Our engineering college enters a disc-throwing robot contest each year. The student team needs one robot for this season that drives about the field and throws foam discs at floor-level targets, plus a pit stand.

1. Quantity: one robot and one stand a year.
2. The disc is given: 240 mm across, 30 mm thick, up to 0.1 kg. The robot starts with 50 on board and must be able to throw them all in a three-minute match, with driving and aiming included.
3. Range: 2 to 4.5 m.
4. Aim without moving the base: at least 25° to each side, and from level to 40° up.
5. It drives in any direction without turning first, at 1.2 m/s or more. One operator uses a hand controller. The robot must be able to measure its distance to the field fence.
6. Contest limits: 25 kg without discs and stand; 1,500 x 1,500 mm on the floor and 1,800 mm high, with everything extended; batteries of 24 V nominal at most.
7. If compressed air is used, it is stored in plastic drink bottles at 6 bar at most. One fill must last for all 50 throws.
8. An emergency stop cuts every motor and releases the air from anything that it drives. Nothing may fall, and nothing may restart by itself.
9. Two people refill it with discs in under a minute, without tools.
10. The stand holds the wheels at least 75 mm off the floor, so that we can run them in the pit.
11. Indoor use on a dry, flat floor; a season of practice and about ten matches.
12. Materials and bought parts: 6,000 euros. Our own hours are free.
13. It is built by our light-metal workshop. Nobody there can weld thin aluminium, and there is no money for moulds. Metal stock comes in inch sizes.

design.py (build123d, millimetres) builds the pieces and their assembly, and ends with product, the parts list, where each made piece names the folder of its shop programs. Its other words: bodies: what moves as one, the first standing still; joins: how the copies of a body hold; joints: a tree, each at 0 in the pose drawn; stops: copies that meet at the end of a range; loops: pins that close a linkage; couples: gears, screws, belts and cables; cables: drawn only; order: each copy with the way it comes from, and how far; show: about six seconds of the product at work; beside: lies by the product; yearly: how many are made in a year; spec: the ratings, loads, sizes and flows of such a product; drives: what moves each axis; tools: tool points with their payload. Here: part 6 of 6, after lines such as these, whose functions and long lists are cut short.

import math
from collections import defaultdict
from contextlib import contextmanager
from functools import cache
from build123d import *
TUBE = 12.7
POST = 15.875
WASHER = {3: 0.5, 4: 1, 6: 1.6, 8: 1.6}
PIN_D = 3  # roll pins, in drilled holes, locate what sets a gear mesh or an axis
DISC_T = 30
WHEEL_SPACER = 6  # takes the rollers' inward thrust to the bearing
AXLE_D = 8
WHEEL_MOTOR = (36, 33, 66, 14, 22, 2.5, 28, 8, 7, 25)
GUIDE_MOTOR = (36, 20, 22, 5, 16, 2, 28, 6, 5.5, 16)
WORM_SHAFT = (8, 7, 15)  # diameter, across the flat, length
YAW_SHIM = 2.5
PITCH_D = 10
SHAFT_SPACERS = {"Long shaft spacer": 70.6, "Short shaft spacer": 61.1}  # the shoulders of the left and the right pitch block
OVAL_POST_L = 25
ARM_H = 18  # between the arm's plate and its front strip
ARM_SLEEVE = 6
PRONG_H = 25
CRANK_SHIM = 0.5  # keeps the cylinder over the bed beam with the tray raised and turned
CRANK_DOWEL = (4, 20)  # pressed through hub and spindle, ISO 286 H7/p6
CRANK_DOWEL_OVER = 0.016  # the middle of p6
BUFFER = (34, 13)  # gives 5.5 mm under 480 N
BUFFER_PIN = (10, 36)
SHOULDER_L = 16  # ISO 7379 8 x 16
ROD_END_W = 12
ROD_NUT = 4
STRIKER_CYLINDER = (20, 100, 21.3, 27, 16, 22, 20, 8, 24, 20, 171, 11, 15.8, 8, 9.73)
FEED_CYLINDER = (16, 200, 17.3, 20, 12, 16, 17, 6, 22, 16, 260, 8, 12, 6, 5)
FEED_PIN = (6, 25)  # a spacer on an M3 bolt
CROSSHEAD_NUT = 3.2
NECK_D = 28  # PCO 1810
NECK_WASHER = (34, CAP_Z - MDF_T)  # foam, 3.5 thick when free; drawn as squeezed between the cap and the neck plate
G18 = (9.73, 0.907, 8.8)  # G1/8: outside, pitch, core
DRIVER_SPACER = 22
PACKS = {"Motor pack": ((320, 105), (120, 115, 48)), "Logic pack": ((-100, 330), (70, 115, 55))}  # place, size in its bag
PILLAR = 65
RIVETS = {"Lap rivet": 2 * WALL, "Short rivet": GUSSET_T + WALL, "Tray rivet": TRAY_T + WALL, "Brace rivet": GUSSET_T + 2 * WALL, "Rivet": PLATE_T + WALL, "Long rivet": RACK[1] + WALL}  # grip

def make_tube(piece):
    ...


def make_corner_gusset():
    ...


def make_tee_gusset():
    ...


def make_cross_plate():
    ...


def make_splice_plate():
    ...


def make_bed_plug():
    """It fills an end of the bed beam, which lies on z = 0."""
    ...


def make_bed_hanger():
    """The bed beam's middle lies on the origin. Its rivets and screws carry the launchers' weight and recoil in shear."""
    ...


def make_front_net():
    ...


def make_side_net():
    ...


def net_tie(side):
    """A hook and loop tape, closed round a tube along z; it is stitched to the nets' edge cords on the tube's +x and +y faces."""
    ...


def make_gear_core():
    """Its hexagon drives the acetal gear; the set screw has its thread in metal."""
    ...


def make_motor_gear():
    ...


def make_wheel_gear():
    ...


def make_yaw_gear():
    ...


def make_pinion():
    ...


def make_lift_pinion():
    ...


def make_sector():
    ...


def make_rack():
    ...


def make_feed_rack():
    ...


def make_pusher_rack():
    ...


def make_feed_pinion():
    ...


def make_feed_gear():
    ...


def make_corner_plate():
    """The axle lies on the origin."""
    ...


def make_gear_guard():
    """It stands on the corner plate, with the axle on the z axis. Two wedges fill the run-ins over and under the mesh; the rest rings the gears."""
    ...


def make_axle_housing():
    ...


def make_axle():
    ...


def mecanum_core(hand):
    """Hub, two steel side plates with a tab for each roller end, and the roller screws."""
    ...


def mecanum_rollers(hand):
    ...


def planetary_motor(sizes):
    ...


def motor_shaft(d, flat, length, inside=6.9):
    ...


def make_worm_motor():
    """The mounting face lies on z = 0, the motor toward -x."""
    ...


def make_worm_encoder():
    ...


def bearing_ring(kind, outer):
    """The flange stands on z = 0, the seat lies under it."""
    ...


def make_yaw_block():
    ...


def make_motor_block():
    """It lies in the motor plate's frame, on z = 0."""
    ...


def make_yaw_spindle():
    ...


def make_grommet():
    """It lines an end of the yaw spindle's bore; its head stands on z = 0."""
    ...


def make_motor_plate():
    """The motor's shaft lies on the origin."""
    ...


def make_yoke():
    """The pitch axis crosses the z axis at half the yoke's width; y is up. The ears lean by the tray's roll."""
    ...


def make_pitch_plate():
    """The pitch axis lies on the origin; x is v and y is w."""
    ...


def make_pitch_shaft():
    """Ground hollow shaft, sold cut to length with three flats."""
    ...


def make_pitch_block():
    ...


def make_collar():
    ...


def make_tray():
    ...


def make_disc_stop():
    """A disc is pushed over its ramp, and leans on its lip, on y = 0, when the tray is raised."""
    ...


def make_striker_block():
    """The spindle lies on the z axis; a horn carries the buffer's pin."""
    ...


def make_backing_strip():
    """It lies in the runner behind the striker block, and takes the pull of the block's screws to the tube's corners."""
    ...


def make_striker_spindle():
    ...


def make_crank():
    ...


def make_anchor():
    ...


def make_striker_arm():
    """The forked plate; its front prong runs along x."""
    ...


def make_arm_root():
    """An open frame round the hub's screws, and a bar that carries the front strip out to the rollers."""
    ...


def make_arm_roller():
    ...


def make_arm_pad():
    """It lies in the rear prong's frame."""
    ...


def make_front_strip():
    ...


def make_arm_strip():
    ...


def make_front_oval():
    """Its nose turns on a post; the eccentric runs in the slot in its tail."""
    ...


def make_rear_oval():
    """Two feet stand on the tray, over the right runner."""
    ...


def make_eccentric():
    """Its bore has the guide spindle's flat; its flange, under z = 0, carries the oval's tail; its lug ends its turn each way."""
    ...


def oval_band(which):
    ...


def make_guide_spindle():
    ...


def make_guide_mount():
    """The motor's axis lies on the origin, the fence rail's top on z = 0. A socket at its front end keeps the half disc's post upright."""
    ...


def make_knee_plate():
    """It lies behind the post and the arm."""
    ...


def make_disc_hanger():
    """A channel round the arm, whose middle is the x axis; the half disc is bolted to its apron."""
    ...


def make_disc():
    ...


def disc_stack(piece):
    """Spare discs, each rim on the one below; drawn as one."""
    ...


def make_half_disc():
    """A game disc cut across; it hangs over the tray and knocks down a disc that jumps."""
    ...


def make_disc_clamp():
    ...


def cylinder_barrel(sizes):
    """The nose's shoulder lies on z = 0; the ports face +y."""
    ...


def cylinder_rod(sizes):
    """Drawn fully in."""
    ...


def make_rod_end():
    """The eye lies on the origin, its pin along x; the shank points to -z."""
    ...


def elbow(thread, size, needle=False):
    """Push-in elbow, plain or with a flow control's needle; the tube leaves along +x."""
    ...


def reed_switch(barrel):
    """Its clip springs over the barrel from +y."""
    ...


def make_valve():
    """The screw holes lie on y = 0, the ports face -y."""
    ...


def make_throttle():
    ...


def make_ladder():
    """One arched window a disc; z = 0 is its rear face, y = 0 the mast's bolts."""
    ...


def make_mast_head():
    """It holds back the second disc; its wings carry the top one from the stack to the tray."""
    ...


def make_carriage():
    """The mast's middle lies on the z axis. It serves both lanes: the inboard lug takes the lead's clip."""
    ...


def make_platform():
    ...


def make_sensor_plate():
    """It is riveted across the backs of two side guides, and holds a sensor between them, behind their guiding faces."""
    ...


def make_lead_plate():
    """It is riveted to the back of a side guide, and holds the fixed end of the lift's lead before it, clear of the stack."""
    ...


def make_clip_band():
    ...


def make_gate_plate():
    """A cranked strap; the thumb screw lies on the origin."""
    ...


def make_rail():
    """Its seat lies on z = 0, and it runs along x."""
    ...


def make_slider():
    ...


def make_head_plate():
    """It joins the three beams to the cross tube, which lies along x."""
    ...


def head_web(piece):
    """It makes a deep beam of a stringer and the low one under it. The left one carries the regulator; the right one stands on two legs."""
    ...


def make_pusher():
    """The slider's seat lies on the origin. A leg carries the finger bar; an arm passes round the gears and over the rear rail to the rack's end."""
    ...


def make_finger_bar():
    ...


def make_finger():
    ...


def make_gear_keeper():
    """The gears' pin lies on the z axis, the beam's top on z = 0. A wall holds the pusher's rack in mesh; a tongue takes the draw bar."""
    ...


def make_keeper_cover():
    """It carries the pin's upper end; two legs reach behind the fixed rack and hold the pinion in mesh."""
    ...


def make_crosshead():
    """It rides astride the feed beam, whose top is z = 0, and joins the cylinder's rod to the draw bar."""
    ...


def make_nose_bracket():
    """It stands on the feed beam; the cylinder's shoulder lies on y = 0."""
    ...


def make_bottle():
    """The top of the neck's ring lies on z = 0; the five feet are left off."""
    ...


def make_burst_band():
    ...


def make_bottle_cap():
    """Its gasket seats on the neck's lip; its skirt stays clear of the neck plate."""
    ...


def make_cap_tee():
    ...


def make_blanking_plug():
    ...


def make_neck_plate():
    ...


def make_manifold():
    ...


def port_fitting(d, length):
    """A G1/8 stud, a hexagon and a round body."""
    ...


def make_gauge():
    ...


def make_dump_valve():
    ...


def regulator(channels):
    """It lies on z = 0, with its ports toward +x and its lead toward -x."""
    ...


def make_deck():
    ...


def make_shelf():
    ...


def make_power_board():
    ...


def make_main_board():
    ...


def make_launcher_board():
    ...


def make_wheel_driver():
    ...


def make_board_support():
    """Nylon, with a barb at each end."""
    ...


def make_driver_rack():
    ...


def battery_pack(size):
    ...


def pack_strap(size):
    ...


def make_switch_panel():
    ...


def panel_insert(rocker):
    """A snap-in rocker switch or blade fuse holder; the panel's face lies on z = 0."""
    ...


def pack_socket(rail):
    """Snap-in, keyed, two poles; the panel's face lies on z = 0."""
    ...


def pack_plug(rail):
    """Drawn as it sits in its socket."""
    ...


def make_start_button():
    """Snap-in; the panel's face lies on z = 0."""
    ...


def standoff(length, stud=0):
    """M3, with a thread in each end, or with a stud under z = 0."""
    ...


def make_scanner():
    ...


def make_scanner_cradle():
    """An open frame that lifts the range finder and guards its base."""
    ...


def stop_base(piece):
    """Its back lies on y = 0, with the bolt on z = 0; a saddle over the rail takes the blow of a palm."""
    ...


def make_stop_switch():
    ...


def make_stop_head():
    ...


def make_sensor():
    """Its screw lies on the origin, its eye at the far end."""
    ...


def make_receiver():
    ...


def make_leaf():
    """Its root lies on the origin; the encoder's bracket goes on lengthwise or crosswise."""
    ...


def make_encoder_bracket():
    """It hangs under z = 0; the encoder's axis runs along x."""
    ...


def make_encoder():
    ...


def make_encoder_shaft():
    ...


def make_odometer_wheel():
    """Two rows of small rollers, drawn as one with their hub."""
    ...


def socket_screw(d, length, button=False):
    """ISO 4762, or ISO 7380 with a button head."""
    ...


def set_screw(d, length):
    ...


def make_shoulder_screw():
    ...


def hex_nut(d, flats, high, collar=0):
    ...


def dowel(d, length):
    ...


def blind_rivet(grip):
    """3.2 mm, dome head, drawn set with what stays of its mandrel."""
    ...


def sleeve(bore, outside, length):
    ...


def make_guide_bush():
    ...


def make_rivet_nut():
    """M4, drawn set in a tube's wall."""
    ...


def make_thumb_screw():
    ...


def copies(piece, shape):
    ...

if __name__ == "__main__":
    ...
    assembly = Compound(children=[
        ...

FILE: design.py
        *copies("Left keel", make_tube("Left keel")),  # Left keel
        *copies("Inner strut", make_tube("Inner strut")),  # Inner strut
        *copies("End strut", make_tube("End strut")),  # End strut
        *copies("Left outer bearer", make_tube("Left outer bearer")),  # Left outer bearer
        *copies("Right keel", make_tube("Right keel")),  # Right keel
        *copies("Keel brace", make_tube("Keel brace")),  # Keel brace
        *copies("Right outer bearer", make_tube("Right outer bearer")),  # Right outer bearer
        *copies("Front base rail", make_tube("Front base rail")),  # Front base rail
        *copies("Rear base rail", make_tube("Rear base rail")),  # Rear base rail
        *copies("Left inner bearer", make_tube("Left inner bearer")),  # Left inner bearer
        *copies("Right inner bearer", make_tube("Right inner bearer")),  # Right inner bearer
        *copies("Mast rail", make_tube("Mast rail")),  # Mast rail
        *copies("Unit rail", make_tube("Unit rail")),  # Unit rail
        *copies("Deck bearer", make_tube("Deck bearer")),  # Deck bearer
        *copies("Cross plate", make_cross_plate()),  # Cross plate
        *copies("Short rivet", blind_rivet(RIVETS["Short rivet"])),  # Short rivet
        *copies("Deck", make_deck()),  # Deck
        *copies("Left base rail", make_tube("Left base rail")),  # Left base rail
        *copies("Tee gusset", make_tee_gusset()),  # Tee gusset
        *copies("Side strut", make_tube("Side strut")),  # Side strut
        *copies("Low side rail", make_tube("Low side rail")),  # Low side rail
        *copies("Right base rail", make_tube("Right base rail")),  # Right base rail
        *copies("Manifold", make_manifold()),  # Manifold
        *copies("Push-in fitting", port_fitting(11, 16)),  # Push-in fitting
        *copies("Relief valve", port_fitting(10, 28)),  # Relief valve
        *copies("Gauge", make_gauge()),  # Gauge
        *copies("Fill coupling", port_fitting(9, 28)),  # Fill coupling
        *copies("Dump valve", make_dump_valve()),  # Dump valve
        *copies("Screw M3x25", socket_screw(3, 25)),  # Screw M3x25
        *copies("Nut M3", hex_nut(3, 5.5, 2.4, 1.6)),  # Nut M3
        *copies("Left front post", make_tube("Left front post")),  # Left front post
        *copies("Corner gusset", make_corner_gusset()),  # Corner gusset
        *copies("Left rear post", make_tube("Left rear post")),  # Left rear post
        *copies("Side top rail", make_tube("Side top rail")),  # Side top rail
        *copies("Right front post", make_tube("Right front post")),  # Right front post
        *copies("Right rear post", make_tube("Right rear post")),  # Right rear post
        *copies("Front top rail", make_tube("Front top rail")),  # Front top rail
        *copies("Rear mid rail", make_tube("Rear mid rail")),  # Rear mid rail
        *copies("Rear top rail", make_tube("Rear top rail")),  # Rear top rail
        *copies("Bed rail", make_tube("Bed rail")),  # Bed rail
        *copies("Splice plate", make_splice_plate()),  # Splice plate
        *copies("Bed beam", make_tube("Bed beam")),  # Bed beam
        *copies("Bed plug", make_bed_plug()),  # Bed plug
        *copies("Bed hanger", make_bed_hanger()),  # Bed hanger
        *copies("Head rail", make_tube("Head rail")),  # Head rail
        *copies("Brace", make_tube("Brace")),  # Brace
        *copies("Brace rivet", blind_rivet(RIVETS["Brace rivet"])),  # Brace rivet
        *copies("Mid post", make_tube("Mid post")),  # Mid post
        *copies("Mid stay", make_tube("Mid stay")),  # Mid stay
        *copies("Bottle side rail", make_tube("Bottle side rail")),  # Bottle side rail
        *copies("Corner plate", make_corner_plate()),  # Corner plate
        *copies("Gear guard", make_gear_guard()),  # Gear guard
        *copies("Axle housing", make_axle_housing()),  # Axle housing
        *copies("Screw M3x6", socket_screw(3, 6)),  # Screw M3x6
        *copies("Axle bearing outer", bearing_ring("Axle bearing", outer=True)),  # Axle bearing outer
        *copies("Axle bearing inner", bearing_ring("Axle bearing", outer=False)),  # Axle bearing inner
        *copies("Axle", make_axle()),  # Axle
        *copies("Wheel motor", planetary_motor(WHEEL_MOTOR)),  # Wheel motor
        *copies("Wheel motor shaft", motor_shaft(*WHEEL_MOTOR[7:])),  # Wheel motor shaft
        *copies("Screw M3x8", socket_screw(3, 8)),  # Screw M3x8
        *copies("Motor gear", make_motor_gear()),  # Motor gear
        *copies("Gear core", make_gear_core()),  # Gear core
        *copies("Set screw M4x10", set_screw(4, 10)),  # Set screw M4x10
        *copies("Wheel spacer", sleeve(AXLE_D + 0.1, 12, WHEEL_SPACER)),  # Wheel spacer
        *copies("Wheel gear", make_wheel_gear()),  # Wheel gear
        *copies("Rivet", blind_rivet(RIVETS["Rivet"])),  # Rivet
        *copies("Right mecanum wheel", mecanum_core(-1)),  # Right mecanum wheel
        *copies("Right mecanum rollers", mecanum_rollers(-1)),  # Right mecanum rollers
        *copies("Set screw M4x6", set_screw(4, 6)),  # Set screw M4x6
        *copies("Left mecanum wheel", mecanum_core(1)),  # Left mecanum wheel
        *copies("Left mecanum rollers", mecanum_rollers(1)),  # Left mecanum rollers
        *copies("Regulator", regulator(channels=1)),  # Regulator
        *copies("Twin regulator", regulator(channels=2)),  # Twin regulator
        *copies("Shelf", make_shelf()),  # Shelf
        *copies("Blanking plug", make_blanking_plug()),  # Blanking plug
        *copies("Board support", make_board_support()),  # Board support
        *copies("Power board", make_power_board()),  # Power board
        *copies("Launcher board", make_launcher_board()),  # Launcher board
        *copies("Main board", make_main_board()),  # Main board
        *copies("Driver rack", make_driver_rack()),  # Driver rack
        *copies("End standoff", standoff(DRIVER_SPACER)),  # End standoff
        *copies("Driver standoff", standoff(DRIVER_SPACER, stud=6)),  # Driver standoff
        *copies("Wheel driver", make_wheel_driver()),  # Wheel driver
        *copies("Screw M3x10", socket_screw(3, 10)),  # Screw M3x10
        *copies("Motor pack", battery_pack(PACKS["Motor pack"][1])),  # Motor pack
        *copies("Motor pack strap", pack_strap(PACKS["Motor pack"][1])),  # Motor pack strap
        *copies("Logic pack", battery_pack(PACKS["Logic pack"][1])),  # Logic pack
        *copies("Logic pack strap", pack_strap(PACKS["Logic pack"][1])),  # Logic pack strap
        *copies("Pillar", standoff(PILLAR)),  # Pillar
        *copies("Switch panel", make_switch_panel()),  # Switch panel
        *copies("Rocker switch", panel_insert(rocker=True)),  # Rocker switch
        *copies("Fuse holder", panel_insert(rocker=False)),  # Fuse holder
        *copies("Start button", make_start_button()),  # Start button
        *copies("Motor socket", pack_socket("Motor")),  # Motor socket
        *copies("Motor plug", pack_plug("Motor")),  # Motor plug
        *copies("Logic socket", pack_socket("Logic")),  # Logic socket
        *copies("Logic plug", pack_plug("Logic")),  # Logic plug
        *copies("Range finder", make_scanner()),  # Range finder
        *copies("Scanner cradle", make_scanner_cradle()),  # Scanner cradle
        *copies("Yaw block", make_yaw_block()),  # Yaw block
        *copies("Roll pin 8", sleeve(1.8, PIN_D, 8)),  # Roll pin 8
        *copies("Roll pin 10", sleeve(1.8, PIN_D, 10)),  # Roll pin 10
        *copies("Roll pin 16", sleeve(1.8, PIN_D, 16)),  # Roll pin 16
        *copies("Roll pin 35", sleeve(1.8, PIN_D, 35)),  # Roll pin 35
        *copies("Screw M4x40", socket_screw(4, 40)),  # Screw M4x40
        *copies("Motor block", make_motor_block()),  # Motor block
        *copies("Yaw shim", sleeve(17.1, 19.5, YAW_SHIM)),  # Yaw shim
        *copies("Screw M4x10", socket_screw(4, 10)),  # Screw M4x10
        *copies("Yaw bearing outer", bearing_ring("Yaw bearing", outer=True)),  # Yaw bearing outer
        *copies("Yaw bearing inner", bearing_ring("Yaw bearing", outer=False)),  # Yaw bearing inner
        *copies("Yaw spindle", make_yaw_spindle()),  # Yaw spindle
        *copies("Yaw gear", make_yaw_gear()),  # Yaw gear
        *copies("Motor plate", make_motor_plate()),  # Motor plate
        *copies("Aiming motor", make_worm_motor()),  # Aiming motor
        *copies("Aiming motor shaft", motor_shaft(*WORM_SHAFT, inside=24.9)),  # Aiming motor shaft
        *copies("Aiming motor encoder", make_worm_encoder()),  # Aiming motor encoder
        *copies("Button screw M4x8", socket_screw(4, 8, button=True)),  # Button screw M4x8
        *copies("Pinion", make_pinion()),  # Pinion
        *copies("Spacer 25", sleeve(4.2, 8, OVAL_POST_L)),  # Spacer 25
        *copies("Screw M4x35", socket_screw(4, 35)),  # Screw M4x35
        *copies("Nut M4", hex_nut(4, 7, 3.2, 1.8)),  # Nut M4
        *copies("Photo sensor", make_sensor()),  # Photo sensor
        *copies("Yoke", make_yoke()),  # Yoke
        *copies("Screw M3x12", socket_screw(3, 12)),  # Screw M3x12
        *copies("Grommet", make_grommet()),  # Grommet
        *copies("Pivot bearing outer", bearing_ring("Pivot bearing", outer=True)),  # Pivot bearing outer
        *copies("Pivot bearing inner", bearing_ring("Pivot bearing", outer=False)),  # Pivot bearing inner
        *copies("Pitch plate", make_pitch_plate()),  # Pitch plate
        *copies("Button screw M4x10", socket_screw(4, 10, button=True)),  # Button screw M4x10
        *copies("Pitch shaft", make_pitch_shaft()),  # Pitch shaft
        *copies("Collar", make_collar()),  # Collar
        *copies("Set screw M4x5", set_screw(4, 5)),  # Set screw M4x5
        *copies("Sector", make_sector()),  # Sector
        *copies("Set screw M5x8", set_screw(5, 8)),  # Set screw M5x8
        *copies("Pitch block", make_pitch_block()),  # Pitch block
        *copies("Long shaft spacer", sleeve(PITCH_D + 0.1, 12, SHAFT_SPACERS["Long shaft spacer"])),  # Long shaft spacer
        *copies("Short shaft spacer", sleeve(PITCH_D + 0.1, 12, SHAFT_SPACERS["Short shaft spacer"])),  # Short shaft spacer
        *copies("Set screw M5x5", set_screw(5, 5)),  # Set screw M5x5
        *copies("Front cross tube", make_tube("Front cross tube")),  # Front cross tube
        *copies("Middle cross tube", make_tube("Middle cross tube")),  # Middle cross tube
        *copies("Rear cross tube", make_tube("Rear cross tube")),  # Rear cross tube
        *copies("Short cross tube", make_tube("Short cross tube")),  # Short cross tube
        *copies("Oval bearer", make_tube("Oval bearer")),  # Oval bearer
        *copies("Spine", make_tube("Spine")),  # Spine
        *copies("Fence sill", make_tube("Fence sill")),  # Fence sill
        *copies("Left runner", make_tube("Left runner")),  # Left runner
        *copies("Backing strip", make_backing_strip()),  # Backing strip
        *copies("Right runner", make_tube("Right runner")),  # Right runner
        *copies("Striker block", make_striker_block()),  # Striker block
        *copies("Striker bearing outer", bearing_ring("Striker bearing", outer=True)),  # Striker bearing outer
        *copies("Striker bearing inner", bearing_ring("Striker bearing", outer=False)),  # Striker bearing inner
        *copies("Anchor", make_anchor()),  # Anchor
        *copies("Buffer pin", dowel(*BUFFER_PIN)),  # Buffer pin
        *copies("Buffer", sleeve(BUFFER_PIN[0] + 0.1, *BUFFER)),  # Buffer
        *copies("Valve", make_valve()),  # Valve
        *copies("Throttle", make_throttle()),  # Throttle
        *copies("Rest leg", make_tube("Rest leg")),  # Rest leg
        *copies("Tray", make_tray()),  # Tray
        *copies("Tray rivet", blind_rivet(RIVETS["Tray rivet"])),  # Tray rivet
        *copies("Disc stop", make_disc_stop()),  # Disc stop
        *copies("Front oval", make_front_oval()),  # Front oval
        *copies("Front oval band", oval_band("Front")),  # Front oval band
        *copies("Rear oval band", oval_band("Rear")),  # Rear oval band
        *copies("Washer M3", sleeve(3.2, 7, WASHER[3])),  # Washer M3
        *copies("Guide bush", make_guide_bush()),  # Guide bush
        *copies("Guide spindle", make_guide_spindle()),  # Guide spindle
        *copies("Eccentric", make_eccentric()),  # Eccentric
        *copies("Washer M8", sleeve(8.4, 16, WASHER[8])),  # Washer M8
        *copies("Rear oval", make_rear_oval()),  # Rear oval
        *copies("Large washer", sleeve(4.3, 12, WASHER[4])),  # Large washer
        *copies("Striker spindle", make_striker_spindle()),  # Striker spindle
        *copies("Crank shim", sleeve(10.1, 12.5, CRANK_SHIM)),  # Crank shim
        *copies("Crank", make_crank()),  # Crank
        *copies("Crank dowel", dowel(CRANK_DOWEL[0] + CRANK_DOWEL_OVER, CRANK_DOWEL[1])),  # Crank dowel
        *copies("Rod end spacer", sleeve(8.1, 11, SHOULDER_L - ROD_END_W - 0.1)),  # Rod end spacer
        *copies("Striker cylinder", cylinder_barrel(STRIKER_CYLINDER)),  # Striker cylinder
        *copies("Striker cylinder rod", cylinder_rod(STRIKER_CYLINDER)),  # Striker cylinder rod
        *copies("Striker cylinder elbow", elbow(G18[0], 12)),  # Striker cylinder elbow
        *copies("Striker cylinder switch", reed_switch(STRIKER_CYLINDER[2])),  # Striker cylinder switch
        *copies("Thin nut M8", hex_nut(8, 13, ROD_NUT)),  # Thin nut M8
        *copies("Rod end", make_rod_end()),  # Rod end
        *copies("Shoulder screw", make_shoulder_screw()),  # Shoulder screw
        *copies("Striker arm", make_striker_arm()),  # Striker arm
        *copies("Arm sleeve", sleeve(3.2, ARM_SLEEVE, ARM_H)),  # Arm sleeve
        *copies("Screw M3x20", socket_screw(3, 20)),  # Screw M3x20
        *copies("Arm strip", make_arm_strip()),  # Arm strip
        *copies("Arm root", make_arm_root()),  # Arm root
        *copies("Arm roller", make_arm_roller()),  # Arm roller
        *copies("Arm pad", make_arm_pad()),  # Arm pad
        *copies("Front strip", make_front_strip()),  # Front strip
        *copies("Black front strip", make_front_strip()),  # Black front strip
        *copies("Arm post", sleeve(3.2, 7, PRONG_H)),  # Arm post
        *copies("Screw M3x50", socket_screw(3, 50)),  # Screw M3x50
        *copies("Button screw M3x25", socket_screw(3, 25, button=True)),  # Button screw M3x25
        *copies("Button screw M3x30", socket_screw(3, 30, button=True)),  # Button screw M3x30
        *copies("Front fence post", make_tube("Front fence post")),  # Front fence post
        *copies("Fence post", make_tube("Fence post")),  # Fence post
        *copies("Gantry post", make_tube("Gantry post")),  # Gantry post
        *copies("Fence rail", make_tube("Fence rail")),  # Fence rail
        *copies("Short fence rail", make_tube("Short fence rail")),  # Short fence rail
        *copies("Guide mount", make_guide_mount()),  # Guide mount
        *copies("Guide motor", planetary_motor(GUIDE_MOTOR)),  # Guide motor
        *copies("Guide motor shaft", motor_shaft(*GUIDE_MOTOR[7:])),  # Guide motor shaft
        *copies("Set screw M3x4", set_screw(3, 4)),  # Set screw M3x4
        *copies("Gantry arm", make_tube("Gantry arm")),  # Gantry arm
        *copies("Knee plate", make_knee_plate()),  # Knee plate
        *copies("Disc hanger", make_disc_hanger()),  # Disc hanger
        *copies("Half disc", make_half_disc()),  # Half disc
        *copies("Spacer 30", sleeve(3.2, 6, DISC_T)),  # Spacer 30
        *copies("Disc clamp", make_disc_clamp()),  # Disc clamp
        *copies("Screw M3x40", socket_screw(3, 40)),  # Screw M3x40
        *copies("Ladder", make_ladder()),  # Ladder
        *copies("Rack mast", make_tube("Rack mast")),  # Rack mast
        *copies("Rack", make_rack()),  # Rack
        *copies("Long rivet", blind_rivet(RIVETS["Long rivet"])),  # Long rivet
        *copies("Plain mast", make_tube("Plain mast")),  # Plain mast
        *copies("Carriage", make_carriage()),  # Carriage
        *copies("Lift motor", make_worm_motor()),  # Lift motor
        *copies("Lift motor shaft", motor_shaft(*WORM_SHAFT, inside=24.9)),  # Lift motor shaft
        *copies("Lift motor encoder", make_worm_encoder()),  # Lift motor encoder
        *copies("Lift pinion", make_lift_pinion()),  # Lift pinion
        *copies("Screw M4x16", socket_screw(4, 16)),  # Screw M4x16
        *copies("Platform", make_platform()),  # Platform
        *copies("Button screw M3x10", socket_screw(3, 10, button=True)),  # Button screw M3x10
        *copies("Mast head", make_mast_head()),  # Mast head
        *copies("Screw M4x20", socket_screw(4, 20)),  # Screw M4x20
        *copies("Side guide", make_tube("Side guide")),  # Side guide
        *copies("Guide tie", make_tube("Guide tie")),  # Guide tie
        *copies("Rear guide", make_tube("Rear guide")),  # Rear guide
        *copies("Gate plate", make_gate_plate()),  # Gate plate
        *copies("Rivet nut", make_rivet_nut()),  # Rivet nut
        *copies("Thumb screw", make_thumb_screw()),  # Thumb screw
        *copies("Sensor plate", make_sensor_plate()),  # Sensor plate
        *copies("Lead plate", make_lead_plate()),  # Lead plate

        *copies("Lead clip", make_clip_band()),  # Lead clip
        *copies("Screw M4x12", socket_screw(4, 12)),  # Screw M4x12
        *copies("Blue disc", make_disc()),  # Blue disc
        *copies("Feed cross tube", make_tube("Feed cross tube")),  # Feed cross tube
        *copies("Feed beam", make_tube("Feed beam")),  # Feed beam
        *copies("Left stringer", make_tube("Left stringer")),  # Left stringer
        *copies("Right stringer", make_tube("Right stringer")),  # Right stringer
        *copies("Left low stringer", make_tube("Left low stringer")),  # Left low stringer
        *copies("Right low stringer", make_tube("Right low stringer")),  # Right low stringer
        *copies("Head hanger", make_tube("Head hanger")),  # Head hanger
        *copies("Head post", make_tube("Head post")),  # Head post
        *copies("Draw bar", make_tube("Draw bar")),  # Draw bar
        *copies("Head plate", make_head_plate()),  # Head plate
        *copies("Left web", head_web("Left web")),  # Left web
        *copies("Right web", head_web("Right web")),  # Right web
        *copies("Rail", make_rail()),  # Rail
        *copies("Slider", make_slider()),  # Slider
        *copies("Nose bracket", make_nose_bracket()),  # Nose bracket
        *copies("Feed cylinder", cylinder_barrel(FEED_CYLINDER)),  # Feed cylinder
        *copies("Feed cylinder rod", cylinder_rod(FEED_CYLINDER)),  # Feed cylinder rod
        *copies("Feed cylinder elbow", elbow(5, 10, needle=True)),  # Feed cylinder elbow
        *copies("Feed cylinder switch", reed_switch(FEED_CYLINDER[2])),  # Feed cylinder switch
        *copies("Nose nut", hex_nut(16, 22, 6)),  # Nose nut
        *copies("Thin nut M6", hex_nut(6, 10, CROSSHEAD_NUT)),  # Thin nut M6
        *copies("Crosshead", make_crosshead()),  # Crosshead
        *copies("Gear keeper", make_gear_keeper()),  # Gear keeper
        *copies("Keeper cover", make_keeper_cover()),  # Keeper cover
        *copies("Button screw M3x20", socket_screw(3, 20, button=True)),  # Button screw M3x20
        *copies("Feed pinion", make_feed_pinion()),  # Feed pinion
        *copies("Feed gear", make_feed_gear()),  # Feed gear
        *copies("Washer M6", sleeve(6.4, 12, WASHER[6])),  # Washer M6
        *copies("Gear pin", sleeve(3.2, *FEED_PIN)),  # Gear pin
        *copies("Screw M3x35", socket_screw(3, 35)),  # Screw M3x35
        *copies("Feed rack", make_feed_rack()),  # Feed rack
        *copies("Pusher rack", make_pusher_rack()),  # Pusher rack
        *copies("Pusher", make_pusher()),  # Pusher
        *copies("Finger bar", make_finger_bar()),  # Finger bar
        *copies("Finger", make_finger()),  # Finger
        *copies("Red disc", make_disc()),  # Red disc
        *copies("Blue stack", disc_stack("Blue stack")),  # Blue stack
        *copies("Red stack", disc_stack("Red stack")),  # Red stack
        *copies("Bottle rail", make_tube("Bottle rail")),  # Bottle rail
        *copies("Neck plate", make_neck_plate()),  # Neck plate
        *copies("Bottle", make_bottle()),  # Bottle
        *copies("Neck washer", sleeve(NECK_D + 0.2, *NECK_WASHER)),  # Neck washer
        *copies("Red cap", make_bottle_cap()),  # Red cap
        *copies("Cap tee", make_cap_tee()),  # Cap tee
        *copies("Burst band", make_burst_band()),  # Burst band
        *copies("Bottle post", make_tube("Bottle post")),  # Bottle post
        *copies("White cap", make_bottle_cap()),  # White cap
        *copies("Stop base", stop_base("Stop base")),  # Stop base
        *copies("Low stop base", stop_base("Low stop base")),  # Low stop base
        *copies("Stop switch", make_stop_switch()),  # Stop switch
        *copies("Stop head", make_stop_head()),  # Stop head
        *copies("Stop nut", hex_nut(16, 19, 4)),  # Stop nut
        *copies("Receiver", make_receiver()),  # Receiver
        *copies("Leaf", make_leaf()),  # Leaf
        *copies("Encoder bracket", make_encoder_bracket()),  # Encoder bracket
        *copies("Encoder", make_encoder()),  # Encoder
        *copies("Encoder shaft", make_encoder_shaft()),  # Encoder shaft
        *copies("Measuring wheel", make_odometer_wheel()),  # Measuring wheel
        *copies("Front net", make_front_net()),  # Front net
        *copies("Side net", make_side_net()),  # Side net
        *copies("Post tie", net_tie(POST)),  # Post tie
        *copies("Rail tie", net_tie(TUBE)),  # Rail tie
    ])
